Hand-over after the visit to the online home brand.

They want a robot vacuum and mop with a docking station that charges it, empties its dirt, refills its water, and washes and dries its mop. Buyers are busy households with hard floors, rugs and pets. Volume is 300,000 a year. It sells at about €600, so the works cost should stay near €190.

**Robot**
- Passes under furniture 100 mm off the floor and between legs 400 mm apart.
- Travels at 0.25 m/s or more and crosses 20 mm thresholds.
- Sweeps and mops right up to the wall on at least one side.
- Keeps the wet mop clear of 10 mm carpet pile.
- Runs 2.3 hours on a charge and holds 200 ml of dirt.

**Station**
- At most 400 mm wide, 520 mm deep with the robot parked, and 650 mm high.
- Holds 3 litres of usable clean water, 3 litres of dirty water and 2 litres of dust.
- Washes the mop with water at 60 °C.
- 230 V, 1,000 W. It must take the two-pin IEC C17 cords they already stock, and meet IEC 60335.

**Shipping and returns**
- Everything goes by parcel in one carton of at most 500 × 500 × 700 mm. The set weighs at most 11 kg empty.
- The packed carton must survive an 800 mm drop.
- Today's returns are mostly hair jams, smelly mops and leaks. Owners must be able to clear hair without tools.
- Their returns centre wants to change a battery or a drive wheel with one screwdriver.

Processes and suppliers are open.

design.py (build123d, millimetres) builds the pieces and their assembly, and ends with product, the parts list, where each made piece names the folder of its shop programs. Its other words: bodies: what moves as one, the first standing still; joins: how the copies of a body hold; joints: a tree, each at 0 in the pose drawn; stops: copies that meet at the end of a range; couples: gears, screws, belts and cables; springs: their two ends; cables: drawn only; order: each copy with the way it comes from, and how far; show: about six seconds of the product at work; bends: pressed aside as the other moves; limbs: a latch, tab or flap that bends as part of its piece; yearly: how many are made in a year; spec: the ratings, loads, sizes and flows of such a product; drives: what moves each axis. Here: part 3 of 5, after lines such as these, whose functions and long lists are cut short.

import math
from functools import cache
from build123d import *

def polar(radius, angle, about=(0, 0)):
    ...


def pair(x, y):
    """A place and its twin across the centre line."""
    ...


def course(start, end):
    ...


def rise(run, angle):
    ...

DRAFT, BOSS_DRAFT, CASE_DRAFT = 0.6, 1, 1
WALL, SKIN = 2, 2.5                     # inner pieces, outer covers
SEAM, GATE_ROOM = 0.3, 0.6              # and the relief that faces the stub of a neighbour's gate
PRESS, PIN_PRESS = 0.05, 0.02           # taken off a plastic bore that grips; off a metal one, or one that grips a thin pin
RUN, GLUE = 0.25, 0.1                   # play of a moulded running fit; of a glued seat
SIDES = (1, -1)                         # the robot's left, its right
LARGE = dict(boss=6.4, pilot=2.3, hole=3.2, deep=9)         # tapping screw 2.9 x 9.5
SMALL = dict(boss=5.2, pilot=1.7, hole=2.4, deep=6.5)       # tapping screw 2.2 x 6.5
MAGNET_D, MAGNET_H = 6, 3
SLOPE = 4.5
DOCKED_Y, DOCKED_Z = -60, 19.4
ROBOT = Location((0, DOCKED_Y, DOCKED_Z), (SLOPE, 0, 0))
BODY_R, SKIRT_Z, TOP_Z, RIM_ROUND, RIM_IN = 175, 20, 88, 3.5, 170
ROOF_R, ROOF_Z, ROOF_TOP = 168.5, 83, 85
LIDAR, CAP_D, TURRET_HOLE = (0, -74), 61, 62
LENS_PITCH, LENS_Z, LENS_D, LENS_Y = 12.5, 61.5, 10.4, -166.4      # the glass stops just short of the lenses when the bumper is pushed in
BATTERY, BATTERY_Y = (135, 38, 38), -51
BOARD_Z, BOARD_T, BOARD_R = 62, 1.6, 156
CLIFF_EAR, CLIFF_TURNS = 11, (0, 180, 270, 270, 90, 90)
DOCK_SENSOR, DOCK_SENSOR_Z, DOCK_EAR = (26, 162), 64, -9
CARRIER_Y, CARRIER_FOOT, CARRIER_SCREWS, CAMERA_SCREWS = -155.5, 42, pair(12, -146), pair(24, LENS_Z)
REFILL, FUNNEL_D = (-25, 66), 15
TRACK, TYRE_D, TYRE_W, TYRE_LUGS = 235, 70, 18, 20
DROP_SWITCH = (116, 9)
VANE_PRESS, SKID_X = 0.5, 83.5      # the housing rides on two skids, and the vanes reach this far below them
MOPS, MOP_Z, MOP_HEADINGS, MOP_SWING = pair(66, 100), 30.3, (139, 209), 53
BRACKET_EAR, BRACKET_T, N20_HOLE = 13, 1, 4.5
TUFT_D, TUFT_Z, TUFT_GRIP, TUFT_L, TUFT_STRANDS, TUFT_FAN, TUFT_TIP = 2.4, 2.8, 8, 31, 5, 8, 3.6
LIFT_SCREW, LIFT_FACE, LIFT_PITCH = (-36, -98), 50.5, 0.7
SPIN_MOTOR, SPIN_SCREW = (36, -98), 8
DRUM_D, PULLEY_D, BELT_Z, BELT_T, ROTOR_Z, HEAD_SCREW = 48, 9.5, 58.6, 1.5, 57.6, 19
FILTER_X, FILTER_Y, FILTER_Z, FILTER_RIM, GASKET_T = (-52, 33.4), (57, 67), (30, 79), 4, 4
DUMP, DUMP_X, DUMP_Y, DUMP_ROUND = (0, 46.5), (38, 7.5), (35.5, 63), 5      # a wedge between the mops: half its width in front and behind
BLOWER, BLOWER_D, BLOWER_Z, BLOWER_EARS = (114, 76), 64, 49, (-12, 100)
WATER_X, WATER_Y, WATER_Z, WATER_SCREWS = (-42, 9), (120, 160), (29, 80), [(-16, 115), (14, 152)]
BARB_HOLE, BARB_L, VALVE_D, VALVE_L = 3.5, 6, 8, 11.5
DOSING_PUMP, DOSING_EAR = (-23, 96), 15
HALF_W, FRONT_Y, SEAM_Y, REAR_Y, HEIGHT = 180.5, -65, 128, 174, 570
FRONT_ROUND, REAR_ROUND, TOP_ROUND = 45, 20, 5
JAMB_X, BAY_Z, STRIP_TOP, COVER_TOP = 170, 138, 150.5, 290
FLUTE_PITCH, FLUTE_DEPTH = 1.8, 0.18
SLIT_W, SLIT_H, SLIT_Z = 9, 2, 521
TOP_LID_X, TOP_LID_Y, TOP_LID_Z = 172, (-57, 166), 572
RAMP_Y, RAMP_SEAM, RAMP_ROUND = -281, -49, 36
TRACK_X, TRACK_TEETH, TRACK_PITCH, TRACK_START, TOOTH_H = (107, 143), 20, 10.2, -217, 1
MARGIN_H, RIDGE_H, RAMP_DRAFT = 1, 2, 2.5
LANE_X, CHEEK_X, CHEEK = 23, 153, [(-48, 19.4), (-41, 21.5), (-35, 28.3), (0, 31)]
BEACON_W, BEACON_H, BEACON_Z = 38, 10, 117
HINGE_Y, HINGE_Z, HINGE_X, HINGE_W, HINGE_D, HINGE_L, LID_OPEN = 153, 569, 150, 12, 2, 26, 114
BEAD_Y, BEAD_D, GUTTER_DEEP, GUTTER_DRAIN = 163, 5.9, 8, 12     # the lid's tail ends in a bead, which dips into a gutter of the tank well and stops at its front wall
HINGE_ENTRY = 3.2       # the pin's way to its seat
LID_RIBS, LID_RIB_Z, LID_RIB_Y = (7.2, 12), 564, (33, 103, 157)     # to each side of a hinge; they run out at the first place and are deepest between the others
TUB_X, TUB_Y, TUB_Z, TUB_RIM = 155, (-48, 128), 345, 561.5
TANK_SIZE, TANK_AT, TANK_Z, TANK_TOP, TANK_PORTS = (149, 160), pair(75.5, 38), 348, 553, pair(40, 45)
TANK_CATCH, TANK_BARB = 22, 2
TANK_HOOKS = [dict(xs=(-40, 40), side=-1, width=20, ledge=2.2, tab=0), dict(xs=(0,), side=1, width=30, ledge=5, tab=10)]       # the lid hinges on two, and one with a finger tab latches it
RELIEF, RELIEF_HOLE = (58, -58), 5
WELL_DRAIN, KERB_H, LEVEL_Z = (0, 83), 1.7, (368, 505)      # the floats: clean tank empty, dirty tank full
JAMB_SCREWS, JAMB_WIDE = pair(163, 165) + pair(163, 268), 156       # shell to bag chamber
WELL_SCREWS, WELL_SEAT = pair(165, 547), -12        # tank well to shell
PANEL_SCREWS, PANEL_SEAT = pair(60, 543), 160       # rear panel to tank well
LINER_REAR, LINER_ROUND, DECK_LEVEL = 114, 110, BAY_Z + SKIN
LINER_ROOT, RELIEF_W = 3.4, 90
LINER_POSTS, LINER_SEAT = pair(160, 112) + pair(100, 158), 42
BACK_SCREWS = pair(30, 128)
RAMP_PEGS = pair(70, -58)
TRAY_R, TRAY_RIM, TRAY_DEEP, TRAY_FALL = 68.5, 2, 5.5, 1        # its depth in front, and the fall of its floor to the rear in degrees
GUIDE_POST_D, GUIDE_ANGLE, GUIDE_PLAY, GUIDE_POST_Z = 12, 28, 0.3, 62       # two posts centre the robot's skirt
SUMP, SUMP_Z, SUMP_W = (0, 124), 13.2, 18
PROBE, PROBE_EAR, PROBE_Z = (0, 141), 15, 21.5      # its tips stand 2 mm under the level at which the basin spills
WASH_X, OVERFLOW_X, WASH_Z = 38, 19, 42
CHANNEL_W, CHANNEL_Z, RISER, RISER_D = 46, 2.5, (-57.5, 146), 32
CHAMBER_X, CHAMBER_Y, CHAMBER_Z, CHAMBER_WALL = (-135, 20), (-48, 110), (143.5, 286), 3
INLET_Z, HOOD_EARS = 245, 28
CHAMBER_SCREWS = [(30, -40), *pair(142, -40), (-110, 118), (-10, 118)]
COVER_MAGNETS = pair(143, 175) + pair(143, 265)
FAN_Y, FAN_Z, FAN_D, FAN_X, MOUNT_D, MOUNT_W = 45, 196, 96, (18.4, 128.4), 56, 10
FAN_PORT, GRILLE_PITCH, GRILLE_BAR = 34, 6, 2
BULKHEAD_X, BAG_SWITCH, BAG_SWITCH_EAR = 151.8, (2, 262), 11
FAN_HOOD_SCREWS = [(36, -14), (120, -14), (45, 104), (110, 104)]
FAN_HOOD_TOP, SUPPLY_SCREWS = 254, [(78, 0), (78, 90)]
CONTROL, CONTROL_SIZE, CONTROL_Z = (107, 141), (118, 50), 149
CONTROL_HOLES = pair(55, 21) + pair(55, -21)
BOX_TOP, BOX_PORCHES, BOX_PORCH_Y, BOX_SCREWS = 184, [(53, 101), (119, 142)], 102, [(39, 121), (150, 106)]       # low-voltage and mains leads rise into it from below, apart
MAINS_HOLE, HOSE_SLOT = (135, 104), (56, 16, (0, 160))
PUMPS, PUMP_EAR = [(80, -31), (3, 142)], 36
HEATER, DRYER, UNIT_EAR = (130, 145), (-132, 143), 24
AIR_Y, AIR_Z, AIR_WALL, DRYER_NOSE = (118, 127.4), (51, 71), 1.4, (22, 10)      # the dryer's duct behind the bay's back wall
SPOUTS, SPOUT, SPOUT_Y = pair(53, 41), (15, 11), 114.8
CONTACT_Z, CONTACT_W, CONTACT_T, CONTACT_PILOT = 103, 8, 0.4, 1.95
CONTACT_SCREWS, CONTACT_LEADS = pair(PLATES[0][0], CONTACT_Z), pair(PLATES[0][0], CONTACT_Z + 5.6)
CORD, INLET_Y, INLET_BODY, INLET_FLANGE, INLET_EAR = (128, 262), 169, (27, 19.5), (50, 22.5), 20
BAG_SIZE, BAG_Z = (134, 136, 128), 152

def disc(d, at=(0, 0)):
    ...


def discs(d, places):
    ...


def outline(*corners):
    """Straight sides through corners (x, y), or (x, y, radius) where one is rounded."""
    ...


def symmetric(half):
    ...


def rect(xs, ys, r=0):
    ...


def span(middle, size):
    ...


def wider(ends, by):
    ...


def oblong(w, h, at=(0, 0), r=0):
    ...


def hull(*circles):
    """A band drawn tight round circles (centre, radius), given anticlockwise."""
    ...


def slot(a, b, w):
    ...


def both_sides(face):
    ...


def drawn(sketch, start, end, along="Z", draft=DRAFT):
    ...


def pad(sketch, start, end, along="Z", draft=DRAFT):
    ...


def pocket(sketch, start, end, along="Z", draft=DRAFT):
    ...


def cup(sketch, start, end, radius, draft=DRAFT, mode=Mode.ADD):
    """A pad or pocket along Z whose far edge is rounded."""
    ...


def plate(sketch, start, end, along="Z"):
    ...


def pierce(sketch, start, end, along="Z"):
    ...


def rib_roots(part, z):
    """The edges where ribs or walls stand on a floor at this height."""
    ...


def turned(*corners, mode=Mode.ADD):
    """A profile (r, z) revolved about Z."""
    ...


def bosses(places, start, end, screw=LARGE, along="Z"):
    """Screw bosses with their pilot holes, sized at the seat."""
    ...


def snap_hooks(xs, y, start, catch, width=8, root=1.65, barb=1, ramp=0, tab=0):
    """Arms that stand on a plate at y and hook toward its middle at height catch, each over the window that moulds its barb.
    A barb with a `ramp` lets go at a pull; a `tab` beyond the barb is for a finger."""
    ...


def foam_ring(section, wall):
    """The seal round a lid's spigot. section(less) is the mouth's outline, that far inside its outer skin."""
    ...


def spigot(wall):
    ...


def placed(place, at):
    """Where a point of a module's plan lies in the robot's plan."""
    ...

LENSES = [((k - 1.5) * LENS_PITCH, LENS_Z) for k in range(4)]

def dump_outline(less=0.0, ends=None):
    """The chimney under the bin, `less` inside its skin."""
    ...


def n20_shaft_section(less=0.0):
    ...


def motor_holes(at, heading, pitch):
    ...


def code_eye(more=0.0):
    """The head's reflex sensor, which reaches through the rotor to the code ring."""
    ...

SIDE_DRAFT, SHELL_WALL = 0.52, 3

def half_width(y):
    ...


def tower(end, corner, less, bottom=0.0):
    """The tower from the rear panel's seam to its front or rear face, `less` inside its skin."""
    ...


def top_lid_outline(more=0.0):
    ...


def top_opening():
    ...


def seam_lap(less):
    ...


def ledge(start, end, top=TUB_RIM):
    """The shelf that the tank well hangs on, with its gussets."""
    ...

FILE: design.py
def make_station_shell():
    with BuildPart() as shell:
        add(tower(FRONT_Y, FRONT_ROUND, 0))
        with BuildPart(mode=Mode.SUBTRACT):
            add(tower(FRONT_Y, FRONT_ROUND, SHELL_WALL, -10))
            jamb = outline((JAMB_X, -20), (200, -20), (200, COVER_TOP - 10), (JAMB_WIDE, COVER_TOP - 10), (JAMB_WIDE, DECK_LEVEL + 1), (JAMB_X, DECK_LEVEL + 1))
            pierce(both_sides(jamb), 0, SKIN, "Y")
        pierce(outline((0, -10), (0, COVER_TOP + SEAM, 3), (FRONT_Y - 5, COVER_TOP + SEAM + 0.7), (FRONT_Y - 5, -10)), -200, 200, "X")
        pierce(top_opening(), HEIGHT - 6, HEIGHT + 1)
        pierce(oblong(SLIT_W, SLIT_H, (0, SLIT_Z), 0.9), FRONT_Y, FRONT_Y + SHELL_WALL, "Y")
        # Lap for the rear panel, shelf and screw bosses
        pierce(seam_lap(1.25), SEAM_Y - SKIN, SEAM_Y, "Y")
        ledge(FRONT_Y + SHELL_WALL, FRONT_Y + 11)
        pierce(discs(LARGE["hole"], JAMB_SCREWS), 0, SKIN, "Y")
        with BuildPart():
            bosses(WELL_SCREWS, FRONT_Y + 8, WELL_SEAT, along="Y")
            add(tower(FRONT_Y, FRONT_ROUND, 1), mode=Mode.INTERSECT)
    return shell.part


INLET_SCREWS = [(CORD[0] + side * INLET_EAR, CORD[1]) for side in SIDES]


def make_rear_panel():
    inside = REAR_Y - SKIN
    with BuildPart() as panel:
        add(tower(REAR_Y, REAR_ROUND, 0))
        add(tower(REAR_Y, REAR_ROUND, SKIN, -10), mode=Mode.SUBTRACT)
        plate(seam_lap(1.35) - seam_lap(SKIN - 0.1), SEAM_Y, SEAM_Y - 2.3, "Y")
        pierce(top_opening(), HEIGHT - 6, HEIGHT + 1)
        # Screw wells, shelf, vents and the seat of the mains inlet
        ledge(inside, inside - 11, TUB_RIM - GUTTER_DEEP)
        for places, seat in ((PANEL_SCREWS, PANEL_SEAT), (BACK_SCREWS, LINER_REAR + 16)):
            pad(discs(13, places), inside, seat, "Y")
            pocket(discs(9, places), REAR_Y, seat + WALL, "Y")
            pierce(discs(LARGE["hole"], places), seat, seat + WALL, "Y")
        (x, z), half = CORD, INLET_FLANGE[0] / 2 + 6
        eaves = [(x - half, z + 15), (x, z + 20), (x + half, z + 15)]       # a gable sheds drips past the inlet
        pad(outline(*eaves, *((u, v + 2.2) for u, v in eaves[::-1])), inside, INLET_Y - 33, "Y")
        vents = [oblong(3, 50, (30 + 7 * k, FAN_Z + 20), 1.4) for k in range(12)] + [oblong(3, 30, (DRYER[0] - 21 + 7 * k, 70), 1.4) for k in range(7)]
        pierce(vents, inside, REAR_Y, "Y")
        recess = lambda more: oblong(*(v + 2 * more for v in INLET_FLANGE), CORD, 5 + more)
        pad(recess(0.6 + SKIN), inside, INLET_Y - SKIN, "Y", BOSS_DRAFT)
        pocket(recess(0.6), REAR_Y, INLET_Y, "Y", BOSS_DRAFT)
        pad(discs(LARGE["boss"], INLET_SCREWS), INLET_Y - SKIN, INLET_Y - LARGE["deep"], "Y", BOSS_DRAFT)
        pocket(discs(LARGE["pilot"], INLET_SCREWS), INLET_Y, INLET_Y - 7.6, "Y")
        pierce(oblong(*(v + SEAM for v in INLET_BODY), CORD, 2), INLET_Y - SKIN, INLET_Y, "Y")
        pocket(oblong(22, 10, r=2), inside - 1, inside + GATE_ROOM, "Y", 10)        # faces the base's gate
    return panel.part


def make_top_lid():
    with BuildPart() as lid:
        pad(top_lid_outline(), HINGE_Z - 3, TOP_LID_Z)
        fillet(lid.faces().sort_by(Axis.Z)[-1].edges(), 1)
        # Hollow underside, ribs and hinge
        with BuildPart(mode=Mode.SUBTRACT):
            pad(top_lid_outline(-SKIN), HINGE_Z - 3, TOP_LID_Z - SKIN)
            pocket([rect(span(x, 1.5), TOP_LID_Y) for x in (-100, 0, 100)], TOP_LID_Z - SKIN, HINGE_Z - 2)
            pocket(both_sides(rect((HINGE_X - HINGE_L / 2, TOP_LID_X), span(HINGE_Y, 6))), TOP_LID_Z, HINGE_Z - 3.1)
        with BuildPart():       # ribs from the bead past the pins
            under, (tip, *deep) = TOP_LID_Z - SKIN, LID_RIB_Y
            plate(outline((tip, under), *((y, LID_RIB_Z) for y in deep), (BEAD_Y + 1, HINGE_Z - 2.7), (BEAD_Y + 1, under)), -200, 200, "X")
            add(drawn([rect(span(side * HINGE_X + way * x, 1.5), TOP_LID_Y) for x in LID_RIBS for side in SIDES for way in SIDES], under, LID_RIB_Z - 1), mode=Mode.INTERSECT)
        pierce(rect((BEAD_Y, BEAD_Y + 5), span(HINGE_Z, 10)) - disc(BEAD_D, (BEAD_Y, HINGE_Z)), -200, 200, "X")
        pocket([rect(span(x, HINGE_W + 0.8), (HINGE_Y - 4.5, REAR_Y)) for x in (HINGE_X, -HINGE_X)], HINGE_Z - 3, TOP_LID_Z)
        for side in SIDES:
            pierce(disc(HINGE_D - PIN_PRESS, (HINGE_Y, HINGE_Z)), side * (HINGE_X - HINGE_L / 2 - WALL), side * 200, "X")
            pierce(disc(HINGE_ENTRY, (HINGE_Y, HINGE_Z)), side * (HINGE_X + HINGE_L / 2), side * 200, "X")
    return lid.part


def cover_line(less=0.0):
    """The plan of the front cover: side, corner, front, corner, side."""
    x, front = half_width(0) - less, FRONT_Y + less
    lean = rise(front, SIDE_DRAFT)
    return outline((x, -SEAM), (-x, -SEAM), (-x - lean, front, FRONT_ROUND - less), (x + lean, front, FRONT_ROUND - less))


def fluted():
    """The cover's plan with its flutes, and a plain border at each end."""
    path = Wire(cover_line().edges().sort_by(Axis.Y)[:-1])
    count = round(path.length / FLUTE_PITCH)
    crests = [path.position_at(k / 2 / count) for k in range(2 * count + 1)]
    inward = [path.tangent_at(k / 2 / count).cross(Vector(0, 0, 1)) for k in range(2 * count + 1)]
    sense = math.copysign(FLUTE_DEPTH, inward[count].Y)
    return outline(*(tuple(p + n * sense * (k % 2))[:2] for k, (p, n) in enumerate(zip(crests, inward)) if not 0 < min(k, 2 * count - k) < 4))


def open_behind(less):
    return cover_line(less) + rect((less - half_width(0), half_width(0) - less), (-SEAM, 5))


def make_front_cover():
    with BuildPart() as cover:
        plate(fluted() - open_behind(SKIN), STRIP_TOP, COVER_TOP)
        plate(cover_line(1.65) - open_behind(SKIN + 0.3), BAY_Z + 3, STRIP_TOP + 0.5)        # tongue behind the strip
        keep = outline((0, BAY_Z + 3.6), (0, COVER_TOP - 0.7, 2.7), (FRONT_Y - 1, COVER_TOP), (FRONT_Y - 1, BAY_Z + 3))
        add(drawn(keep, -200, 200, "X", 0), mode=Mode.INTERSECT)
        pad(discs(9, COVER_MAGNETS), FRONT_Y + SKIN, CHAMBER_Y[0] - 4, "Y", BOSS_DRAFT)     # magnet cups
        pierce(discs(MAGNET_D + GLUE, COVER_MAGNETS), CHAMBER_Y[0] - 4 - MAGNET_H, CHAMBER_Y[0], "Y")
        pocket(discs(5.2, COVER_MAGNETS), CHAMBER_Y[0] - 4, FRONT_Y + SKIN, "Y", BOSS_DRAFT)
    return cover.part


def make_trim_strip():
    with BuildPart() as strip:
        pad(cover_line(), STRIP_TOP - 0.1, BAY_Z, draft=BOSS_DRAFT)
        pocket(open_behind(1.4), STRIP_TOP, BAY_Z + 1.5, draft=BOSS_DRAFT)
        pocket(open_behind(4.9), BAY_Z + 1.5, BAY_Z, draft=3)
    return strip.part


LENS_BACK = FRONT_Y + SHELL_WALL + 1.5


def make_indicator():
    with BuildPart() as lens:
        plate(oblong(SLIT_W - 0.1, SLIT_H - 0.1, (0, SLIT_Z), 0.85), FRONT_Y + 0.2, FRONT_Y + SHELL_WALL, "Y")
        plate(oblong(SLIT_W + 6, 8, (0, SLIT_Z), 1), FRONT_Y + SHELL_WALL, LENS_BACK, "Y")
        pad(disc(6, (0, SLIT_Z)), LENS_BACK, FRONT_Y + 9.5, "Y")
        pierce(disc(3.1, (0, SLIT_Z)), LENS_BACK, FRONT_Y + 9.5, "Y")
    return lens.part


# ---- Station: ramp, base and bay
def slope_z(y, above=0.0):
    """Height of the plane that the robot rolls on."""
    return DOCKED_Z + rise(y - DOCKED_Y, SLOPE) + above


def under_slope(above):
    return drawn(outline((-400, -20), (300, -20), (300, slope_z(300, above)), (-400, slope_z(-400, above))), -200, 200, "X", 0)


def on_slope(solids, mode=Mode.ADD):
    add([ROBOT * s for s in solids], mode=mode)


def ramp_outline(less=0.0):
    x = half_width(0) - less
    return outline((x, RAMP_SEAM - 0.15 - less), (-x, RAMP_SEAM - 0.15 - less), (-x, RAMP_Y + less, RAMP_ROUND - less), (x, RAMP_Y + less, RAMP_ROUND - less))


def make_ramp():
    tracks = lambda ys: both_sides(rect(TRACK_X, ys))
    with BuildPart() as ramp:
        pad(ramp_outline(), 0, 25, draft=RAMP_DRAFT)
        # Raised margins outside the tracks, which run out toward the seam
        wedge = outline((RAMP_Y - 1, -1), (RAMP_SEAM, -1), (RAMP_SEAM, slope_z(RAMP_SEAM, 0.2 - TOOTH_H)), (RAMP_Y - 1, slope_z(RAMP_Y - 1, MARGIN_H - TOOTH_H)))
        add(drawn(wedge, -200, 200, "X", 0), mode=Mode.INTERSECT)
        on_slope(drawn(rect(span(0, 2 * TRACK_X[1] + 6), (-300, 50)), MARGIN_H, -TOOTH_H, draft=10), Mode.SUBTRACT)
        with BuildPart(mode=Mode.SUBTRACT):     # hollow underside and ribs
            pad(ramp_outline(SKIN) & rect((-200, 200), (RAMP_Y + 30, 0)), 0, 25, draft=RAMP_DRAFT)
            add(under_slope(-TOOTH_H - SKIN), mode=Mode.INTERSECT)
            pocket([rect(span(x, 1.8), (RAMP_Y, 0)) for x in (-135, -112, -45, 0, 45, 112, 135)], 20, -1)
            pocket(discs(11, RAMP_PEGS), 20, SKIN)
        on_slope(drawn([t for k in range(TRACK_TEETH) for t in tracks(span(TRACK_START + k * TRACK_PITCH, 3.4))], -TOOTH_H - 0.3, 0, draft=25))
        crest = rise(RIDGE_H + TOOTH_H + 0.3, 25) - math.sqrt(RIDGE_H * (TYRE_D - RIDGE_H))     # the docked tyres lie against this ridge
        on_slope(drawn(tracks((crest - 6, crest)), -TOOTH_H - 0.3, RIDGE_H, draft=25))
        on_slope(drawn(tracks((-6, 7)) + both_sides(rect(span(SKID_X + 1, 8), (-10, 7))), -TOOTH_H - 0.3, 0, draft=25))       # lands for the tyres and the roller's skids
        on_slope(drawn(rect((-LANE_X, LANE_X), (-218, -118)), -TOOTH_H - 0.3, 0, draft=45))
        pocket([rect(span(x, 16), (y - 8, RAMP_SEAM)) for x, y in RAMP_PEGS], 0, SKIN)        # the base's tongues
        pocket(discs(6.5, RAMP_PEGS), SKIN, 12)
    return ramp.part


def base_outline(less=0.0):
    x, narrow, rear = half_width(0) - less, half_width(0) - SHELL_WALL - SEAM - less, REAR_Y - SKIN - SEAM - less
    half = [(x, RAMP_SEAM + 0.15 + less), (x, -0.15 - less), (JAMB_X - SEAM - less, -0.15 - less), (JAMB_X - SEAM - less, SKIN + SEAM + less), (narrow, SKIN + SEAM + less), (narrow, rear, REAR_ROUND - less)]
    return symmetric(half)


def tray_outline(more=0.0):
    (x, y), r = MOPS[0], TRAY_R + more
    neck = y - 34 - more
    notch = rect((-x, x), (0, neck)) - discs(2 * r, MOPS)       # for the dirt mouth
    return slot(*MOPS[::-1], 2 * r) - notch


def above_floor(lift):
    """All that lies above the wash basin's floor, moved up by `lift`; in the robot's frame."""
    level = lambda y: lift - TRAY_DEEP - rise(y - MOPS[0][1] + TRAY_R, SLOPE + TRAY_FALL)
    return drawn(outline((0, level(0)), (200, level(200)), (200, 20), (0, 20)), -200, 200, "X", 0)


def basin(more, top, lift):
    with BuildPart(mode=Mode.PRIVATE) as dish:
        pad(tray_outline(more), top, -25, draft=6)
        add(above_floor(lift), mode=Mode.INTERSECT)
    return [dish.part]


def gutter(more=0.0):
    return slot((0, SUMP[1] - 30), PROBE, SUMP_W + 2 * more)


def cheeks(less):
    """The side guides at the bay's mouth, `less` inside their skin."""
    top = [(y + less * 0.6, z - less, r) for (y, z), r in zip(CHEEK[:-1], (0, 6, 4))] + [(-0.15 - less, CHEEK[-1][1] - less)]
    with BuildPart(mode=Mode.PRIVATE) as guides:
        plate(outline((top[0][0], 0), (top[-1][0], 0), *top[::-1]), -200, 200, "X")
        add(drawn(both_sides(rect((CHEEK_X + less, half_width(0) - less), (RAMP_SEAM + 0.15 + less, -0.15 - less))), 0, 40), mode=Mode.INTERSECT)
    return guides.part


DUMP_BELOW = (0, (ROBOT * Pos(*DUMP, 6.5)).position.Y)
DUMP_TOP = slope_z(DUMP_BELOW[1], 6.5)
GUIDE_POSTS = pair(*placed(ROBOT * Pos(0, 0, SKIRT_Z), polar(BODY_R + GUIDE_PLAY + GUIDE_POST_D / 2, GUIDE_ANGLE)))
PROBE_SCREW = (PROBE[0] + PROBE_EAR, PROBE[1])


def channel_outline(more=0.0):
    return slot(DUMP_BELOW, polar(5, course(RISER, DUMP_BELOW), RISER), CHANNEL_W + 2 * more)


def unit_screws(at):
    return [polar(UNIT_EAR, a, at) for a in (0, 180)]


def make_base():
    with BuildPart() as base:
        pad(base_outline(), 0, 45)
        add(under_slope(-TOOTH_H), mode=Mode.INTERSECT)
        add(cheeks(0))
        on_slope(drawn(tray_outline(3.2), -TOOTH_H - 0.5, TRAY_RIM, draft=6))       # the basin's kerb
        with BuildPart(mode=Mode.SUBTRACT):
            pad(base_outline(SKIN), 0, 45)
            add(under_slope(-TOOTH_H - SKIN), mode=Mode.INTERSECT)
            add(cheeks(SKIN))
            on_slope(basin(3, 0, -WALL), Mode.SUBTRACT)
            pocket(gutter(2.2), 45, SUMP_Z - WALL)
            pocket(channel_outline(2.2) - channel_outline(), 45, CHANNEL_Z)
            pocket([rect(span(x, 2), (-60, 180)) for x in (-118, 118)], 45, -1)
        # Water: the basin falls to a gutter, where a slotted collar holds the suction hose just off the floor
        on_slope(basin(0.8, TRAY_RIM, 0), Mode.SUBTRACT)
        pocket(gutter(), 45, SUMP_Z)
        pad(disc(10.4, SUMP), SUMP_Z, SUMP_Z + 14, draft=BOSS_DRAFT)
        pocket(disc(6.3, SUMP), SUMP_Z + 14, SUMP_Z + 1.5)
        pocket(slot((0, SUMP[1] - 6), SUMP, 3.6), SUMP_Z + 14, SUMP_Z)
        # Dirt: the mouth under the robot's bin and the socket of the riser
        mouth = lambda less: Pos(0, DUMP_BELOW[1] - DUMP[1]) * dump_outline(less)
        pad(mouth(3), slope_z(DUMP_BELOW[1], -2.3), DUMP_TOP + 2)
        on_slope(drawn(oblong(80, 40, DUMP), 6.5, 12, draft=0), Mode.SUBTRACT)
        pocket(mouth(5), 10, DUMP_TOP + 3)
        pad(disc(RISER_D + 4.6, RISER), slope_z(RISER[1], -3.4), LINER_SEAT + 6)
        pocket(disc(RISER_D + 0.3, RISER), LINER_SEAT + 6, LINER_SEAT - 4)
        pocket(disc(RISER_D - 4, RISER), LINER_SEAT - 4, 25)
        foot = slope_z(GUIDE_POSTS[0][1], -2.2)
        pad(discs(GUIDE_POST_D + 2 * rise(SKIRT_Z + 2.2, BOSS_DRAFT), GUIDE_POSTS), foot, GUIDE_POST_Z, draft=BOSS_DRAFT)
        pocket(discs(GUIDE_POST_D - 3.6, GUIDE_POSTS), foot - 3, GUIDE_POST_Z - WALL, draft=BOSS_DRAFT)
        bosses([PROBE_SCREW], slope_z(PROBE[1], -2.2), LINER_SEAT, SMALL)
        for at in [*LINER_POSTS, *unit_screws(HEATER), *unit_screws(DRYER)]:
            bosses([at], slope_z(at[1], -2.2), LINER_SEAT, dict(LARGE, deep=8.5))
        plate([slot((x, y), (x, RAMP_SEAM + 1), 15) & rect((-200, 200), (-100, RAMP_SEAM + 1)) for x, y in RAMP_PEGS], 0, SKIN)
        pad(discs(6, RAMP_PEGS), SKIN, 11)
        pocket(discs(3, RAMP_PEGS), 0, 9.5)
        pocket(rect(span(0, 26), (RAMP_SEAM - 5, RAMP_SEAM + SEAM / 2 + GATE_ROOM + rise(25, DRAFT))), 25, 0)      # faces the ramp's gate
    return base.part


def make_channel_cover():
    with BuildPart() as cover:
        plate(channel_outline(2.2), CHANNEL_Z - WALL, CHANNEL_Z)
        pad(channel_outline(-0.45) - channel_outline(-2), CHANNEL_Z, CHANNEL_Z + 2)
    return cover.part


def make_mouth_seal():
    with BuildPart() as seal:
        plate(dump_outline(0.3) - dump_outline(4.6), 0, 5)
    return seal.part


def make_wash_tray():
    with BuildPart() as tray:
        add(basin(0, TRAY_RIM, 0))
        add(basin(-WALL, TRAY_RIM, WALL), mode=Mode.SUBTRACT)
        with BuildPart():       # scrapers, with gaps at both ends for the water
            pad([slot(polar(14, a, at), polar(TRAY_R - 6.5, a, at), 2.2) for at in MOPS for a in range(30, 360, 60)], -20, -0.1, draft=BOSS_DRAFT)
            add(above_floor(1), mode=Mode.INTERSECT)
        pierce([oblong(2, 6, (x, MOPS[0][1] + TRAY_R - 7)) for x in (-6, -2, 2, 6)], -25, 0)     # strainer over the gutter
    return tray.part


def bay_outline(more=0.0):
    x, rear = JAMB_X - 0.6 + more, LINER_REAR + more
    return outline((x, -20), (x, rear, LINER_ROUND + more), (-x, rear, LINER_ROUND + more), (-x, -20))


def roof_outline():
    x, narrow, rear = half_width(0) - 5.4, half_width(0) - SHELL_WALL - SEAM, REAR_Y - SKIN - SEAM
    half = [(x - 0.6, FRONT_Y + 5.4, FRONT_ROUND - 5.4), (x, -SEAM), (JAMB_X - SEAM, -SEAM), (JAMB_X - SEAM, SKIN + SEAM), (narrow, SKIN + SEAM), (narrow, rear, REAR_ROUND)]
    return symmetric(half)


NOZZLES = {"refill": (REFILL[0], (ROBOT * Pos(REFILL[0], WATER_Y[1] + VALVE_L, REFILL[1])).position.Z), "left wash": (WASH_X, WASH_Z), "right wash": (-WASH_X, WASH_Z), "overflow": (OVERFLOW_X, WASH_Z), "drain": (-OVERFLOW_X, WASH_Z)}
NOZZLE_HOLE, NOZZLE_TAIL = 6, 12
DECK_HOLES = [MAINS_HOLE, (-100, 135)]


def wall_y(z):
    """The face of the bay's back wall."""
    return LINER_REAR + rise(BAY_Z - z, 0.5)


def pump_screws(at):
    return [polar(PUMP_EAR, a, at) for a in (0, 180)]


def saddle_x(k):
    """The middle of the fan's front or rear rubber mount."""
    return FAN_X[0] + MOUNT_W / 2 if k == 0 else FAN_X[1] - MOUNT_W / 2


def roof_relief():
    """Draft under the roof, behind the back wall."""
    return drawn(rect(span(0, RELIEF_W), (BAY_Z - 1, BAY_Z + 0.7)), REAR_Y, LINER_REAR + LINER_ROOT, "Y")


def liner_ports():
    return [oblong(BEACON_W + 0.2, BEACON_H + 0.2, (0, BEACON_Z), 4), *discs(NOZZLE_HOLE, NOZZLES.values()), *discs(2.4, CONTACT_LEADS)]


def make_bay_liner():
    with BuildPart() as liner:
        with BuildPart():
            pad((bay_outline(LINER_ROOT) - bay_outline()) & rect((-200, 200), (SKIN + 0.1, 200)), BAY_Z, 20, draft=0.5)
            add(under_slope(-TOOTH_H), mode=Mode.SUBTRACT)
        plate(roof_outline(), BAY_Z, DECK_LEVEL)
        pierce(liner_ports(), LINER_REAR - 1, LINER_REAR + 5, "Y")
        pad(discs(13, LINER_POSTS), BAY_Z, LINER_SEAT, draft=0.5)
        pocket(discs(8.6, LINER_POSTS), DECK_LEVEL, LINER_SEAT + WALL, draft=0.5)
        add(roof_relief(), mode=Mode.SUBTRACT)
        pad(disc(19.4, MAINS_HOLE), DECK_LEVEL, DECK_LEVEL + 2)      # water on the deck runs off through the hoses' slot, not along the heater's leads
        pierce([*discs(LARGE["hole"], LINER_POSTS), disc(RISER_D + 1, RISER), oblong(*HOSE_SLOT, 7)], LINER_SEAT, DECK_LEVEL)
        pocket(discs(16, DECK_HOLES), BAY_Z, DECK_LEVEL + 2)
        bosses(BACK_SCREWS, LINER_REAR + 2, LINER_REAR + 16, along="Y")
        bosses(CONTACT_SCREWS, LINER_REAR + 2, LINER_REAR + 6.5, dict(SMALL, pilot=CONTACT_PILOT, deep=7), "Y")
        pocket([rect(span(x, SPOUT[0] + 1), (LINER_REAR - 4, LINER_REAR + 6)) for x, _ in SPOUTS], 20, SPOUTS[0][1] + SPOUT[1] / 2 + 0.2)       # warm air
        pad(both_sides(rect((152, 154.2), (-42, 70))), DECK_LEVEL, DECK_LEVEL + 14)        # they carry the roof's front
        bosses([*CHAMBER_SCREWS, *FAN_HOOD_SCREWS, *BOX_SCREWS, *(s for at in PUMPS for s in pump_screws(at))], DECK_LEVEL, CHAMBER_SEAT, dict(LARGE, deep=8))
        bosses([*((CONTROL[0] + x, CONTROL[1] + y) for x, y in CONTROL_HOLES)], DECK_LEVEL, CONTROL_Z, dict(LARGE, deep=8.5))
        pad([rect(span(saddle_x(k), 3), span(FAN_Y, MOUNT_D - 6)) for k in (0, 1)], DECK_LEVEL, FAN_Z - 10)       # saddles of the fan
        pierce(disc(MOUNT_D - 0.6, (FAN_Y, FAN_Z)), FAN_X[0], FAN_X[1], "X")
    return liner.part


def air_outline(less=0.0):
    """A bar from the dryer across the back of the bay, with a leg down behind each pad."""
    (x, z), (wide, high), r = SPOUTS[0], (v - 2 * less for v in SPOUT), 3.4 - less
    (low, top), foot, end = wider(AIR_Z, -less), z - high / 2, DRYER[0] - 16 + less
    inner, outer = span(x, wide)
    legs = [(-outer, low, 2 + less), (-outer, foot, r), (-inner, foot, r), (-inner, low, 2 + less), (inner, low, 2 + less), (inner, foot, r), (outer, foot, r)]
    return outline((end, top, r), (end, low, r), *legs, (outer, top, 12 - less))


def make_dryer_duct():
    front, rear = AIR_Y[0] + AIR_WALL, AIR_Y[1]
    with BuildPart() as duct:
        pad(air_outline(), front, rear, "Y")
        pocket(air_outline(AIR_WALL), front, rear - AIR_WALL, "Y")
        pierce(oblong(*(v - PRESS for v in DRYER_NOSE), (DRYER[0], sum(AIR_Z) / 2), 2), rear - AIR_WALL, rear, "Y")
    return duct.part


def make_dryer_duct_cover():        # its two spouts blow under the robot's skirt, one onto each pad
    front, rear = AIR_Y[0], AIR_Y[0] + AIR_WALL
    bores = [oblong(*(v - 2 * AIR_WALL - 1.6 for v in SPOUT), at, 1.2) for at in SPOUTS]
    with BuildPart() as cover:
        plate(air_outline(), front, rear, "Y")
        pad(air_outline(AIR_WALL) - air_outline(AIR_WALL + 0.8), rear, rear + 1, "Y", 2)        # tongue for the shear weld
        pad([oblong(*(v - 1.6 for v in SPOUT), at, 2.6) for at in SPOUTS], front, SPOUT_Y, "Y")
        pocket(bores, rear + 1, SPOUT_Y, "Y")
    return cover.part


def make_beacon_window():
    with BuildPart() as window:
        plate(oblong(BEACON_W, BEACON_H, (0, BEACON_Z), 4), LINER_REAR - 0.2, LINER_REAR + 1.8, "Y")
    return window.part


CONTACT_LEGS, CONTACT_BENDS, CONTACT_BEND_R = (12.5, 24, 3), (8.6, -45), 1.5
CONTACT_FREE = 6        # degrees that the leaf stands further out without the robot: it is pressed 2.7 mm, with 2 N


def contact_path():
    """Along the strip's back, from its top end down: (y, z) of each straight leg's start and end, and the heading there."""
    point, heading, path = (0, 8), 270, []
    for length, bend in zip(CONTACT_LEGS, (*CONTACT_BENDS, 0)):
        start, point = point, polar(length, heading, point)
        path.append((start, point, heading))
        radius = CONTACT_BEND_R + CONTACT_T * (bend > 0)
        centre = polar(radius, heading - math.copysign(90, bend), point)
        heading -= bend
        point = polar(radius, heading + math.copysign(90, bend), centre)
    return path


def make_dock_contact():
    path = contact_path()
    back = [p for start, end, _ in path for p in (start, end)]
    face = [polar(CONTACT_T, heading - 90, p) for start, end, heading in path for p in (start, end)]
    with BuildPart() as contact:
        with BuildSketch(Plane.YZ):
            with BuildLine():
                for side in (back, face):
                    for k in range(0, 6, 2):
                        leg = Line(side[k], side[k + 1])
                        if k < 4:
                            TangentArc(side[k + 1], side[k + 2], tangent=leg % 1)
                Line(back[0], face[0])
                Line(back[-1], face[-1])
            make_face()
        extrude(amount=CONTACT_W / 2, both=True)
        pierce(disc(SMALL["hole"]), -1, 1, "Y")
    return contact.part


def make_nozzle():      # it buttons into the back wall, and its cone seals in the robot's valve
    neck = NOZZLE_HOLE / 2 + 0.15
    with BuildPart() as nozzle:
        turned((1.5, -NOZZLE_TAIL), (2.5, -NOZZLE_TAIL), (3.7, -3), (neck, -3), (neck, 0), (5, 0), (5, 1.5), (4.15, 1.5), (3.1, 14), (2, 16), (1.25, 16))
    return nozzle.part


# ---- Station: dirt
CHAMBER_MIDDLE = sum(CHAMBER_X) / 2
CHAMBER_SEAT = DECK_LEVEL + 7


def chamber_section(less=0.0):
    return rect(wider(CHAMBER_X, -less), wider(CHAMBER_Z, -less), 10 - less)


HOOD_SCREWS = [(CHAMBER_MIDDLE + side * HOOD_EARS, INLET_Z) for side in SIDES]


BAG_SWITCH_SCREW = (BAG_SWITCH[0], BAG_SWITCH[1] - BAG_SWITCH_EAR)


def fan_grille():
    """Slots that keep a finger from the impeller."""
    slots = [oblong(FAN_PORT + 2, GRILLE_PITCH - GRILLE_BAR, (FAN_Y, FAN_Z + k * GRILLE_PITCH)) for k in range(-2, 3)]
    return [(disc(FAN_PORT, (FAN_Y, FAN_Z)) & opening).face() for opening in slots]


def make_bag_chamber():
    front, rear = CHAMBER_Y
    with BuildPart() as chamber:
        pad(chamber_section(), front, rear, "Y")
        # The bulkhead shuts off the mains side behind the front cover: a front, two returns screwed to the shell's jambs, and a shelf up to the shell's wall
        low, high, back = DECK_LEVEL + 0.3, COVER_TOP + 4, SKIN + WALL
        with BuildPart():
            pad(rect(span(0, 2 * BULKHEAD_X), (low, high)), back, front - WALL, "Y")
            pocket(rect(span(0, 2 * (BULKHEAD_X - WALL)), (0, HEIGHT)), back, front, "Y")
        with BuildPart():
            pad(rect((-HALF_W, HALF_W), (high - 3.6, high)), back, FRONT_Y, "Y")
            shelf = cover_line(SHELL_WALL + 1) + rect(span(0, 2 * BULKHEAD_X + 2), (-5, back))
            add(drawn(shelf - rect(span(0, 2 * BULKHEAD_X - 3), (front - 1, back + 1)), COVER_TOP, high + 1, draft=0), mode=Mode.INTERSECT)
        plate(rect(span(0, 24), (high - 2, high)), front - WALL, front, "Y")        # land for the gate
        plate(both_sides(rect((BULKHEAD_X - 1, JAMB_X - 1), (DECK_LEVEL + 15, COVER_TOP - 10))), SKIN, back, "Y")
        pad(discs(LARGE["boss"], JAMB_SCREWS), back, SKIN + LARGE["deep"], "Y", BOSS_DRAFT)
        pocket(discs(LARGE["pilot"], JAMB_SCREWS), SKIN, SKIN + 7.6, "Y")
        pad([rect(span(x, 9), (CHAMBER_SEAT - 0.1, CHAMBER_SEAT + 2.6)) for x, _ in CHAMBER_SCREWS[:3]], front, CHAMBER_SCREWS[0][1] + 5, "Y", 0.5)        # feet
        pad([rect(span(x, 9), (CHAMBER_SEAT - 0.1, CHAMBER_SEAT + 2.6)) for x, _ in CHAMBER_SCREWS[3:]], rear, CHAMBER_SCREWS[3][1] + 5, "Y", 0.5)
        pocket(chamber_section(CHAMBER_WALL), front - WALL, rear - CHAMBER_WALL, "Y")
        pocket(chamber_section(CHAMBER_WALL - 0.8), front - WALL, front - 1, "Y", 45)
        floor_ribs = [rect(span(CHAMBER_MIDDLE + side * 35, 3.2), (CHAMBER_Z[0] + WALL, BAG_Z)) for side in SIDES]
        port_ribs = [rect((CHAMBER_MIDDLE + BAG_SIZE[0] / 2, CHAMBER_X[1] - WALL), span(FAN_Z + side * 22, 3.2)) for side in SIDES]
        pad(floor_ribs + port_ribs, rear - WALL, 0, "Y", 0.5)       # they carry the bag and keep it off the motor filter
        pad(disc(RISER_D + 4, (CHAMBER_MIDDLE, INLET_Z)), rear - WALL, rear - 14, "Y")      # the bag's collar goes on here
        pocket(disc(RISER_D, (CHAMBER_MIDDLE, INLET_Z)), rear, rear - 14, "Y")
        pad(discs(LARGE["boss"], HOOD_SCREWS), rear - WALL, rear - 11, "Y", BOSS_DRAFT)
        pocket(discs(LARGE["pilot"], HOOD_SCREWS), rear, rear - LARGE["deep"], "Y")
        pad(discs(12.4, COVER_MAGNETS), front - WALL, front - 6, "Y", BOSS_DRAFT)
        pocket(discs(9.4, COVER_MAGNETS), front - 6, front - 4, "Y", 2)     # the cover's cups nest here
        pierce(discs(MAGNET_D + GLUE, COVER_MAGNETS), front - 4, front - 4 + MAGNET_H, "Y")
        pad(disc(SMALL["boss"], BAG_SWITCH_SCREW), rear - WALL, rear - 7, "Y", BOSS_DRAFT)
        pocket(disc(SMALL["pilot"], BAG_SWITCH_SCREW), rear, rear - 5.5, "Y")
        pierce(disc(4.1, BAG_SWITCH), rear, rear - CHAMBER_WALL, "Y")
        pierce(fan_grille(), CHAMBER_X[1] - 6, CHAMBER_X[1], "X")
        pierce(discs(LARGE["hole"], CHAMBER_SCREWS), CHAMBER_SEAT - 1, CHAMBER_SEAT + 4)
    return chamber.part

def make_bag_door():
    face, middle = CHAMBER_Y[0] - WALL, sum(CHAMBER_Z) / 2
    with BuildPart() as door:
        plate(chamber_section(-1.5), face - CHAMBER_WALL, face, "Y")
        pad(chamber_section(spigot(CHAMBER_WALL)), face, face + 10, "Y")
        ribs = [rect(span(CHAMBER_MIDDLE + 36 * k, 1.6), CHAMBER_Z) for k in (-1, 0, 1)] + [rect(CHAMBER_X, span(middle + 33 * k, 1.6)) for k in (-1, 0, 1)]       # against the vacuum
        pocket(chamber_section(spigot(CHAMBER_WALL) + 1.8) - ribs, face + 10, face, "Y")
        pad(oblong(50, 2.6, (CHAMBER_MIDDLE, middle), 1), face - CHAMBER_WALL, face - 11, "Y", 2)       # finger grip
    return door.part


def make_door_seal():
    return foam_ring(chamber_section, CHAMBER_WALL)


def make_inlet_hood():
    """Turns the dirt from the riser into the bag."""
    face, (x, y) = CHAMBER_Y[1], RISER
    section = lambda less: outline((x - 22 + less, INLET_Z - 26 + less), (x + 22 - less, INLET_Z - 26 + less), (x + 22 - less, INLET_Z + 22 - less, 20 - less), (x - 22 + less, INLET_Z + 22 - less, 20 - less))
    with BuildPart() as hood:
        pad(section(0), face, y + 20, "Y")
        plate(slot(*HOOD_SCREWS[::-1], 9), face, face + WALL, "Y")
        pocket(section(WALL), face, y + 20 - WALL, "Y")
        pierce(discs(LARGE["hole"], HOOD_SCREWS), face, face + WALL, "Y")
        pierce(disc(RISER_D + 0.1, RISER), INLET_Z - 27, INLET_Z - 22)
    return hood.part


RISER_Z, RISER_WALL = (LINER_SEAT - 4, INLET_Z - 21), 1.5


def make_riser():
    with BuildPart() as tube:
        plate(disc(RISER_D) - disc(RISER_D - 2 * RISER_WALL), 0, RISER_Z[1] - RISER_Z[0])
    return tube.part


def make_fan_mount():
    with BuildPart() as mount:
        plate(disc(MOUNT_D) - disc(35.4), 0, MOUNT_W)
        plate(disc(MOUNT_D + 6) - disc(MOUNT_D - 1), MOUNT_W / 2 + 1.5, MOUNT_W)      # collar behind the saddle
        pierce(disc(MOUNT_D - 7) - disc(43), MOUNT_W, 3)
    return mount.part


def make_fan_hood():
    xs, ys = (saddle_x(0) - 1.5, saddle_x(1) + 1.5), span(FAN_Y, FAN_D + 12)
    with BuildPart() as hood:
        pad(rect(xs, ys, 4), DECK_LEVEL + 7, FAN_HOOD_TOP)
        plate([slot(at, (at[0], FAN_Y), 10) for at in FAN_HOOD_SCREWS], DECK_LEVEL + 7, DECK_LEVEL + 7 + WALL)
        pocket(rect(wider(xs, -2.2), wider(ys, -2.2), 1.8), DECK_LEVEL + 7, FAN_HOOD_TOP - WALL)
        r = MOUNT_D / 2 - 0.3
        pierce(disc(2 * r, (FAN_Y, FAN_Z)) + outline((FAN_Y - r - 1, DECK_LEVEL), (FAN_Y + r + 1, DECK_LEVEL), (FAN_Y + r + 0.05, FAN_Z), (FAN_Y - r - 0.05, FAN_Z)), xs[0] - 1, xs[1] + 1, "X")
        pocket([rect(span(x, 10), (ys[1] - 4, ys[1] + 1)) for x in (62, 78, 94)], DECK_LEVEL + 7, FAN_Z + 30)      # exhaust
        bosses(SUPPLY_SCREWS, FAN_HOOD_TOP, FAN_HOOD_TOP + 8)
        pierce(discs(LARGE["hole"], FAN_HOOD_SCREWS), DECK_LEVEL, DECK_LEVEL + 12)
    return hood.part


def box_outline(less=0.0):
    body = oblong(CONTROL_SIZE[0] + 7 - 2 * less, CONTROL_SIZE[1] + 7 - 2 * less, CONTROL, 5 - less)
    return body + [rect(wider(xs, -less), (BOX_PORCH_Y + less, CONTROL[1]), 3 - less) for xs in BOX_PORCHES]


def make_control_box():     # a closed, flame-retardant hood over the control board
    with BuildPart() as box:
        pad(box_outline(), CHAMBER_SEAT, BOX_TOP)
        plate([slot(at, polar(8, course(at, CONTROL) if at[0] < CONTROL[0] else 90, at), 9) for at in BOX_SCREWS], CHAMBER_SEAT, CHAMBER_SEAT + WALL)
        pocket(box_outline(WALL), CHAMBER_SEAT, BOX_TOP - WALL)
        pierce(discs(LARGE["hole"], BOX_SCREWS), CHAMBER_SEAT, CHAMBER_SEAT + WALL)
    return box.part


def make_control_board():
    with BuildPart() as board:
        plate(oblong(*CONTROL_SIZE), 0, BOARD_T)
        pierce(discs(LARGE["hole"], CONTROL_HOLES), 0, BOARD_T)
    return board.part


# ---- Station: water
STANDPIPE_D, STANDPIPE_WALL, STANDPIPE_L = 8, 1, 186
# Outlet and vent of the clean tank, inlet and vacuum of the dirty one
PORTS = [(x + u, y + v) for x, y in TANK_AT for u, v in TANK_PORTS]


def gutter_outline(more=0.0):
    """The gutter under the lid's tail, inside the kerb, and the channel that drains it into the well."""
    y, z = polar(BEAD_Y - HINGE_Y, -LID_OPEN, (HINGE_Y, HINGE_Z))
    stop = y - BEAD_D / 2 - rise(TUB_RIM + WALL - z, DRAFT)
    return (top_lid_outline(min(1.5 + more, 3)) & rect((-HALF_W, HALF_W), (stop - more, REAR_Y))) + rect(span(0, GUTTER_DRAIN + 2 * more), (TUB_Y[1] - 3, HINGE_Y))


def make_tank_well():
    floor, rear = TUB_RIM + WALL - GUTTER_DEEP, TOP_LID_Y[1]
    with BuildPart() as well:
        cup(rect(wider((-TUB_X, TUB_X), WALL), wider(TUB_Y, WALL), 20), TUB_RIM, TUB_Z - WALL, 1.5 * WALL, 0.5)
        plate(top_lid_outline(3), TUB_RIM, TUB_RIM + WALL)
        fillet(well.faces().filter_by(Plane.XY).sort_by(Axis.Z)[1].inner_wires()[0].edges(), WALL / 2)
        cup(gutter_outline(WALL), TUB_RIM, floor - WALL, WALL)
        fillet(well.edges(Select.LAST).filter_by(Axis.X).filter_by_position(Axis.Z, TUB_RIM - 0.1, TUB_RIM + 0.1).filter_by_position(Axis.Y, TUB_Y[1] + 10, HINGE_Y), WALL / 2)
        plate(top_lid_outline(3) - top_lid_outline(1.5), TUB_RIM + WALL, TUB_RIM + WALL + KERB_H)       # outside the lid's gap: spills run into the well and down its drain
        (x, z), seat = WELL_SCREWS[0], WELL_SEAT - rise(TUB_RIM - WELL_SCREWS[0][1], 0.5)
        pad(both_sides(rect((TUB_X + 1, x + 6), (seat, seat + WALL + 0.26))), TUB_RIM, z - 4, draft=0.5)        # forked lugs for the screws into the shell
        pocket(both_sides(oblong(LARGE["hole"], 8, (x, WELL_SEAT))), z - 4, z + LARGE["hole"] / 2)
        pad([rect(span(x, LARGE["boss"]), (PANEL_SEAT - 10, PANEL_SEAT + 0.1)) for x, _ in PANEL_SCREWS], TUB_RIM, PANEL_SCREWS[0][1] - 3.2, draft=0.5)
        pierce(discs(LARGE["pilot"], PANEL_SCREWS), PANEL_SEAT + 1, PANEL_SEAT - 8.5, "Y")
        pad([rect(span(x, 1.8), (TUB_Y[1] + 1, PANEL_SEAT - 9)) for x in (-110, PANEL_SCREWS[1][0], PANEL_SCREWS[0][0], 110)], TUB_RIM, TUB_RIM - 25, draft=0.5)      # ribs under the flange and the floor carry 8 kg of water
        pad([rect(span(side * HINGE_X + way * (HINGE_W - WALL) / 2, 1.8), (TUB_Y[1] - 14, rear)) for side in SIDES for way in SIDES], TUB_RIM, TUB_RIM - 25, draft=0.5)       # and these the hinges
        fillet([edge for edge in well.edges(Select.NEW) if not HINGE_X < abs(edge.center().X) < TUB_X + 0.4], WALL / 3)      # but for the wedge at the tub's corner
        pad([rect(span(side * x, 1.8), wider(TUB_Y, -4)) for x in (15, 55, 95, 135) for side in SIDES] + [oblong(270, 1.8, (0, y)) for y in (sum(TUB_Y) / 2, TUB_Y[1] - 14)], TUB_Z - WALL, TUB_Z - 14)
        pad(disc(6.4, (0, sum(TUB_Y) / 2)), TUB_Z - WALL, TUB_Z - 14)      # stub of the sprue
        fillet(rib_roots(well, TUB_Z - WALL), WALL / 3)
        cup(rect((-TUB_X, TUB_X), TUB_Y, 18), TUB_RIM + WALL, TUB_Z, WALL / 2, 0.5, Mode.SUBTRACT)
        cup(gutter_outline(), TUB_RIM + WALL, floor, WALL / 2, mode=Mode.SUBTRACT)
        pad([rect(span(x, 1.6), (TUB_Y[0] + 10, TUB_Y[1] - 60)) for x in (-125, -25, 25, 125)] + [oblong(60, 1.6, (x, TUB_Y[1] - 18)) for x, _ in TANK_AT], TUB_Z, TANK_Z)      # the tanks stand on these
        fillet(rib_roots(well, TUB_Z), WALL / 3)
        plate([oblong(22, 6, (x, TOP_LID_Y[0] + 3)) for x in (-90, 90)], TUB_RIM + WALL, HINGE_Z - 3)      # the lid rests on these
        with BuildPart():       # the hinge's lugs fill the notches of the lid's tail, and are cored from below
            kerb, top = TUB_RIM + WALL + KERB_H, HINGE_Z + 2.5
            lug = outline((HINGE_Y - 3.2, floor), (rear + 2, floor), (rear + 2, kerb), (rear, kerb), (rear - 0.1, top, 2), (HINGE_Y, top), (HINGE_Y - 2.9, HINGE_Z))
            plate(lug + disc(5.7, (HINGE_Y, HINGE_Z)), -200, 200, "X")
            add(drawn([oblong(HINGE_W, 40, (x, HINGE_Y)) for x in (HINGE_X, -HINGE_X)], floor, TOP_LID_Z + 1), mode=Mode.INTERSECT)
        pocket(both_sides(rect(span(HINGE_X, HINGE_W - 2 * WALL), (HINGE_Y + 3, rear - WALL), 1)), floor - WALL, top - WALL)
        pierce(disc(HINGE_D + 0.2, (HINGE_Y, HINGE_Z)), -200, 200, "X")
        pierce(discs(14, [*PORTS, WELL_DRAIN]), TUB_Z - WALL, TUB_Z)
    return well.part


def make_tank():
    top = TANK_TOP - TANK_Z
    with BuildPart() as tank:
        pad(oblong(*TANK_SIZE, r=16), top, 0, draft=0.5)
        for hook in TANK_HOOKS:     # the barbs catch under combs of ribs
            ys = sorted(hook["side"] * (TANK_SIZE[1] / 2 + v) for v in (-1, hook["ledge"]))
            pad([rect(span(x + k * hook["width"] / 5, 1.8), ys) for x in hook["xs"] for k in range(-2, 3)], top, top - TANK_CATCH, draft=0.5)
        pocket(oblong(TANK_SIZE[0] - 2 * WALL, TANK_SIZE[1] - 2 * WALL, r=14), top, WALL, draft=0.5)
        pad(discs(10, TANK_PORTS), 0, -10)
        pad(discs(12, TANK_PORTS), WALL, 10)
        pierce(discs(STANDPIPE_D + GLUE, TANK_PORTS), 10, 1)
        pocket(discs(6, TANK_PORTS), 1, -10)
    return tank.part


DISH = (90, 100)


def tank_mouth(less):
    return oblong(TANK_SIZE[0] - 2 * less, TANK_SIZE[1] - 2 * less, r=16 - less)


def make_tank_seal():
    return foam_ring(tank_mouth, WALL)


def make_tank_lid():
    reach = lambda hook, more=0.0: hook["side"] * (TANK_SIZE[1] / 2 + hook["ledge"] + 0.1 + more)
    with BuildPart() as lid:
        plate(tank_mouth(0) + [rect(span(x, hook["width"] + 10), sorted((0, reach(hook, 2.5))), 1) for hook in TANK_HOOKS for x in hook["xs"]], 0, WALL)
        pad(tank_mouth(spigot(WALL)) - tank_mouth(spigot(WALL) + 1.6), 0, -5)
        pad(oblong(*DISH, r=30), 0, -22, draft=25)
        pocket(oblong(DISH[0] - 2.6, DISH[1] - 2.6, r=28.7), WALL, -20, draft=25)
        for hook in TANK_HOOKS:
            snap_hooks(hook["xs"], reach(hook), 0, -TANK_CATCH, hook["width"], 2.1, TANK_BARB, tab=hook["tab"])
        pierce(disc(RELIEF_HOLE, RELIEF), 0, WALL)
        pierce(discs(4.1, pair(DISH[0] / 2 + 9, 0)), 0, WALL)
    return lid.part


def make_tank_handle():
    with BuildPart() as handle:
        pad(oblong(DISH[0] + 34, 20, r=5), 0, 6)
        pocket(both_sides(rect((1, DISH[0] / 2 - 4), (-8, 8), 2)) + both_sides(rect((DISH[0] / 2 - 2, DISH[0] / 2 + 15), (-8, 8), 3) - disc(6, (DISH[0] / 2 + 9, 0))), 0, 4)
        pad(discs(4, pair(DISH[0] / 2 + 9, 0)), 0, -WALL)
    return handle.part


def make_standpipe():
    with BuildPart() as pipe:
        plate(disc(STANDPIPE_D) - disc(STANDPIPE_D - 2 * STANDPIPE_WALL), 0, STANDPIPE_L)
    return pipe.part


def pan_screw(d, length, head, high, tip=0.0):
    with BuildPart() as screw:
        turned((0, -length), (d / 2 - (tip and 0.4 * d or 0.1 * d), -length), (d / 2, (tip or 0.1 * d) - length), (d / 2, 0), (head / 2, 0), (head / 2, 0.5 * high), (0.32 * head, high), (0, high))
        pierce([oblong(0.5 * head, 0.12 * head) + oblong(0.12 * head, 0.5 * head)], high, 0.45 * high)
    return screw.part


def tube_part(outer, inner, length):
    with BuildPart() as part:
        plate(disc(outer) - disc(inner) if inner else disc(outer), 0, length)
    return part.part


def dowel(d, length):
    with BuildPart() as pin:
        turned((0, 0), (0.4 * d, 0), (d / 2, 0.1 * d), (d / 2, length - 0.1 * d), (0.4 * d, length), (0, length))
    return pin.part


def bearing_rings(bore, outside):
    """Inner and outer ring of a ball bearing 5 wide."""
    split = bore + 0.32 * (outside - bore)
    return tube_part(split, bore, 5), tube_part(outside, split + 0.2, 5)


def can_motor(d, length, boss, shaft, pitch, thread, encoder=0):
    """A brushed motor's can, with its face on z = 0 and two tapped holes along Y."""
    with BuildPart() as can:
        turned((0, -length), (d / 2, -length, 0.8), (d / 2, 0, 1.2), (boss / 2, 0), (boss / 2, 1.8), (0, 1.8))
        if encoder:
            plate(disc(22), -length, -length - encoder)
        pierce(discs(thread, motor_holes((0, 0), 0, pitch)), 0, -3.5)
        pierce(disc(shaft + 0.06), 2, 3 - length)
    return can.part


def motor_shaft(d, inside, outside):
    with BuildPart() as shaft:
        turned((0, -inside), (d / 2, -inside), (d / 2, outside - 0.3), (d / 2 - 0.3, outside), (0, outside))
    return shaft.part


def make_gear_motor():
    with BuildPart() as motor:
        plate(oblong(12, 10, r=1), 0, -9)
        plate(disc(12) & oblong(12, 10), -9, -24)
        plate(disc(4), 0, 0.7)
        pierce(discs(1.6, pair(N20_HOLE, 0)), 0, -3)
        pierce(disc(3.06), 1, -8)
    return motor.part


def make_gear_motor_shaft():
    with BuildPart() as shaft:
        plate(disc(3), -7.9, 2)
        plate(n20_shaft_section(), 2, 10)
    return shaft.part


def make_lift_screw():
    with BuildPart() as shaft:
        plate(disc(3), -7.9, 1.5)
        plate(disc(4), 1.5, ROOF_Z - 0.4 - LIFT_FACE)
    return shaft.part


def make_lift_nut():
    with BuildPart() as nut:
        plate(disc(5) - disc(4), 0, -6)
    return nut.part


def make_lidar_head():
    with BuildPart() as head:
        plate(disc(44) & oblong(28, 44), 0, 19)
        plate(slot(*pair(HEAD_SCREW - 0.8, 0)[::-1], 8), 0, 1.5)
        plate([disc(10, (x, 12)) for x in (-6.5, 6.5)], -18, -23, "Y")      # emitter and receiver
        pierce(discs(SMALL["hole"], pair(HEAD_SCREW - 0.8, 0)), 0, 1.5)
        plate(disc(10), 0, -1.6)
        plate(code_eye(), 0, -5.5)
    return head.part


def make_lidar_coupler():
    return tube_part(11, 0, 7.5)


def make_lidar_belt():
    with BuildPart() as belt:
        loop = lambda more: hull((LIDAR, DRUM_D / 2 + more), (SPIN_MOTOR, PULLEY_D / 2 + more))
        plate(loop(BELT_T) - loop(0), BELT_Z, BELT_Z + BELT_T)
    return belt.part


def make_battery():
    with BuildPart() as pack:
        plate(oblong(*BATTERY[1:], r=9), *span(0, BATTERY[0]), "X")
    return pack.part


def make_camera_bar():
    with BuildPart() as bar:
        plate(oblong(56, 14, (0, LENS_Z), 6), CARRIER_Y, CARRIER_Y - 6, "Y")
        plate(discs(LENS_D, LENSES), CARRIER_Y - 6, LENS_Y, "Y")
        pocket(discs(LENS_D - 1.6, LENSES), LENS_Y, LENS_Y + 1.2, "Y", 50)
        pad(discs(4.6, LENSES), LENS_Y + 1.2, LENS_Y + 0.3, "Y", 45)
        pierce(discs(2, CAMERA_SCREWS), CARRIER_Y, CARRIER_Y - 4, "Y")
    return bar.part


def make_bristle_tuft():
    low, thick, pitch = TUFT_L / 3, 1.3, TUFT_FAN / TUFT_STRANDS
    side = outline((-1, TUFT_Z + 0.7), (low, thick - 0.2, 20), (TUFT_L, TUFT_TIP + thick), (TUFT_L, TUFT_TIP), (low, -0.5, 22), (-1, TUFT_Z - 0.7))
    tips = [(k - TUFT_STRANDS // 2) * pitch for k in range(TUFT_STRANDS)]
    parts = [rect((low + 3, TUFT_L + 1), span(0, 0.3)).rotate(Axis((-6, 0, 0), (0, 0, 1)), math.degrees((y + pitch / 2) / (TUFT_L + 6))) for y in tips[:-1]]
    with BuildPart() as tuft:
        plate(side, -TUFT_FAN, TUFT_FAN, "Y")
        add(drawn(outline((-2, -0.7), (TUFT_L + 1, -TUFT_FAN / 2), (TUFT_L + 1, TUFT_FAN / 2), (-2, 0.7)) - parts, -1, 10, draft=0), mode=Mode.INTERSECT)
        plate(disc(TUFT_D, (0, TUFT_Z)), -TUFT_GRIP, 1, "X")
    return tuft.part


def make_led():
    with BuildPart() as led:
        turned((0, 0), (1.9, 0), (1.9, 1), (1.5, 1), (1.5, 5.2, 1.4), (0, 5.2))
        plate(oblong(3, 0.5), 0, -4)
    return led.part


def eared(body, high, ears, nose=None, below=0.0, screw=SMALL):
    """A small module that stands on z = 0 and is screwed down by its ears."""
    with BuildPart() as module:
        plate(body, 0, high)
        plate([slot((0, 0), at, screw["boss"] + 1) for at in ears], 0, WALL)
        if nose:
            plate(nose, 0, -below)
        pierce(discs(screw["hole"], ears), 0, WALL)
    return module.part


def make_cliff_sensor():
    return eared(oblong(14, 10, r=1), 9, [(CLIFF_EAR, 0)], oblong(12, 8, r=1), 4)


def make_carpet_sensor():
    return eared(disc(17), 8, [(0, 13)], disc(14), 14)


def make_speaker():
    return eared(disc(26), 7, [(-18, 0)])


def make_wall_sensor():
    return eared(oblong(10, 22, r=1), 12, [(0, 16)])


def make_dock_sensor():
    return eared(oblong(16, 8, r=1), 10, [(0, DOCK_EAR)], screw=LARGE)


def make_drop_switch():
    return eared(oblong(8, 8, r=0.5), 4, [(0, DROP_SWITCH[1])])


def make_antenna():
    with BuildPart() as antenna:
        plate(oblong(30, 10, r=1), 0, -0.6)
    return antenna.part


def make_light_barrier():
    with BuildPart() as barrier:
        add(eared(oblong(12, 6), 12, [(0, 8)]))
        pierce(oblong(5, 8), 4, 12)
    return barrier.part


def make_dosing_pump():
    return eared(disc(22), 42, pair(DOSING_EAR, 0))


def make_refill_valve():
    with BuildPart() as valve:
        turned((0, -8), (3.4, -8), (4.6, -2.3), (4.2, -2.3), (4.2, 0), (5, 0), (5, VALVE_L - 4), (FUNNEL_D / 2, VALVE_L - 1), (FUNNEL_D / 2, VALVE_L), (FUNNEL_D / 2 - 0.5, VALVE_L), (3, VALVE_L - 3.5), (3, 3), (0, 3))
    return valve.part


def make_hose_barb():
    with BuildPart() as barb:
        turned((0.7, -3.3), (1.7, -3.3), (2.1, -2.2), (1.9, -2.2), (1.9, 0), (3, 0), (3, 1), (1.4, 1), (1.2, BARB_L), (0.7, BARB_L))
    return barb.part


def make_float_valve():
    with BuildPart() as valve:
        turned((4.05, -22), (9, -22), (9, 8, 2), (0, 8), (0, 0), (4.05, 0))
    return valve.part


def make_filter():
    with BuildPart() as pleats:
        plate(rect(FILTER_X, FILTER_Z, 1), *FILTER_Y, "Y")
    return pleats.part


def make_filter_gasket():
    with BuildPart() as gasket:
        plate(rect(FILTER_X, FILTER_Z, 1) - rect(wider(FILTER_X, -FILTER_RIM), wider(FILTER_Z, -FILTER_RIM), 1), FILTER_Y[1], FILTER_Y[1] + GASKET_T, "Y")
    return gasket.part


def make_blower():
    r = BLOWER_D / 2
    ears = [polar(r + 4.5, a) for a in BLOWER_EARS]
    with BuildPart() as blower:
        plate(disc(BLOWER_D) + rect((-r, -r + 18), (0, r + 8)), 0, 20)
        plate(disc(44), 20, 28)     # motor and driver board
        plate([slot((0, 0), at, 8) for at in ears], 0, WALL)
        pierce(disc(BLOWER_D - 4) + rect((-r + 2, -r + 16), (0, r + 8)), WALL, 18)
        pierce([disc(24), *discs(LARGE["hole"], ears)], 0, WALL)
        pierce(disc(3.06), 18, 26)
    return blower.part


def impeller(d, high, shaft):
    with BuildPart() as wheel:
        plate(disc(d), high - 1, high)
        plate([slot(polar(d / 5, a), polar(d / 2 - 1, a + 35), 1) for a in range(0, 360, 40)], 0, high - 1)
        plate(disc(3), high, high + shaft)
    return wheel.part


def make_dust_fan():
    length = FAN_X[1] - FAN_X[0]
    with BuildPart() as fan:
        turned((15, 1), (18, 1), (18, MOUNT_W), (FAN_D / 2, MOUNT_W, 4), (FAN_D / 2, 44, 4), (35, 44), (35, length - MOUNT_W, 3), (18, length - MOUNT_W), (18, length - 1), (0, length - 1), (0, 50), (1.53, 50), (1.53, 32), (FAN_D / 2 - 2, 32), (FAN_D / 2 - 2, MOUNT_W + 3), (15, MOUNT_W + 3))
        pierce([disc(7, polar(40, a)) for a in range(0, 360, 45)], 32, 44)
    return fan.part
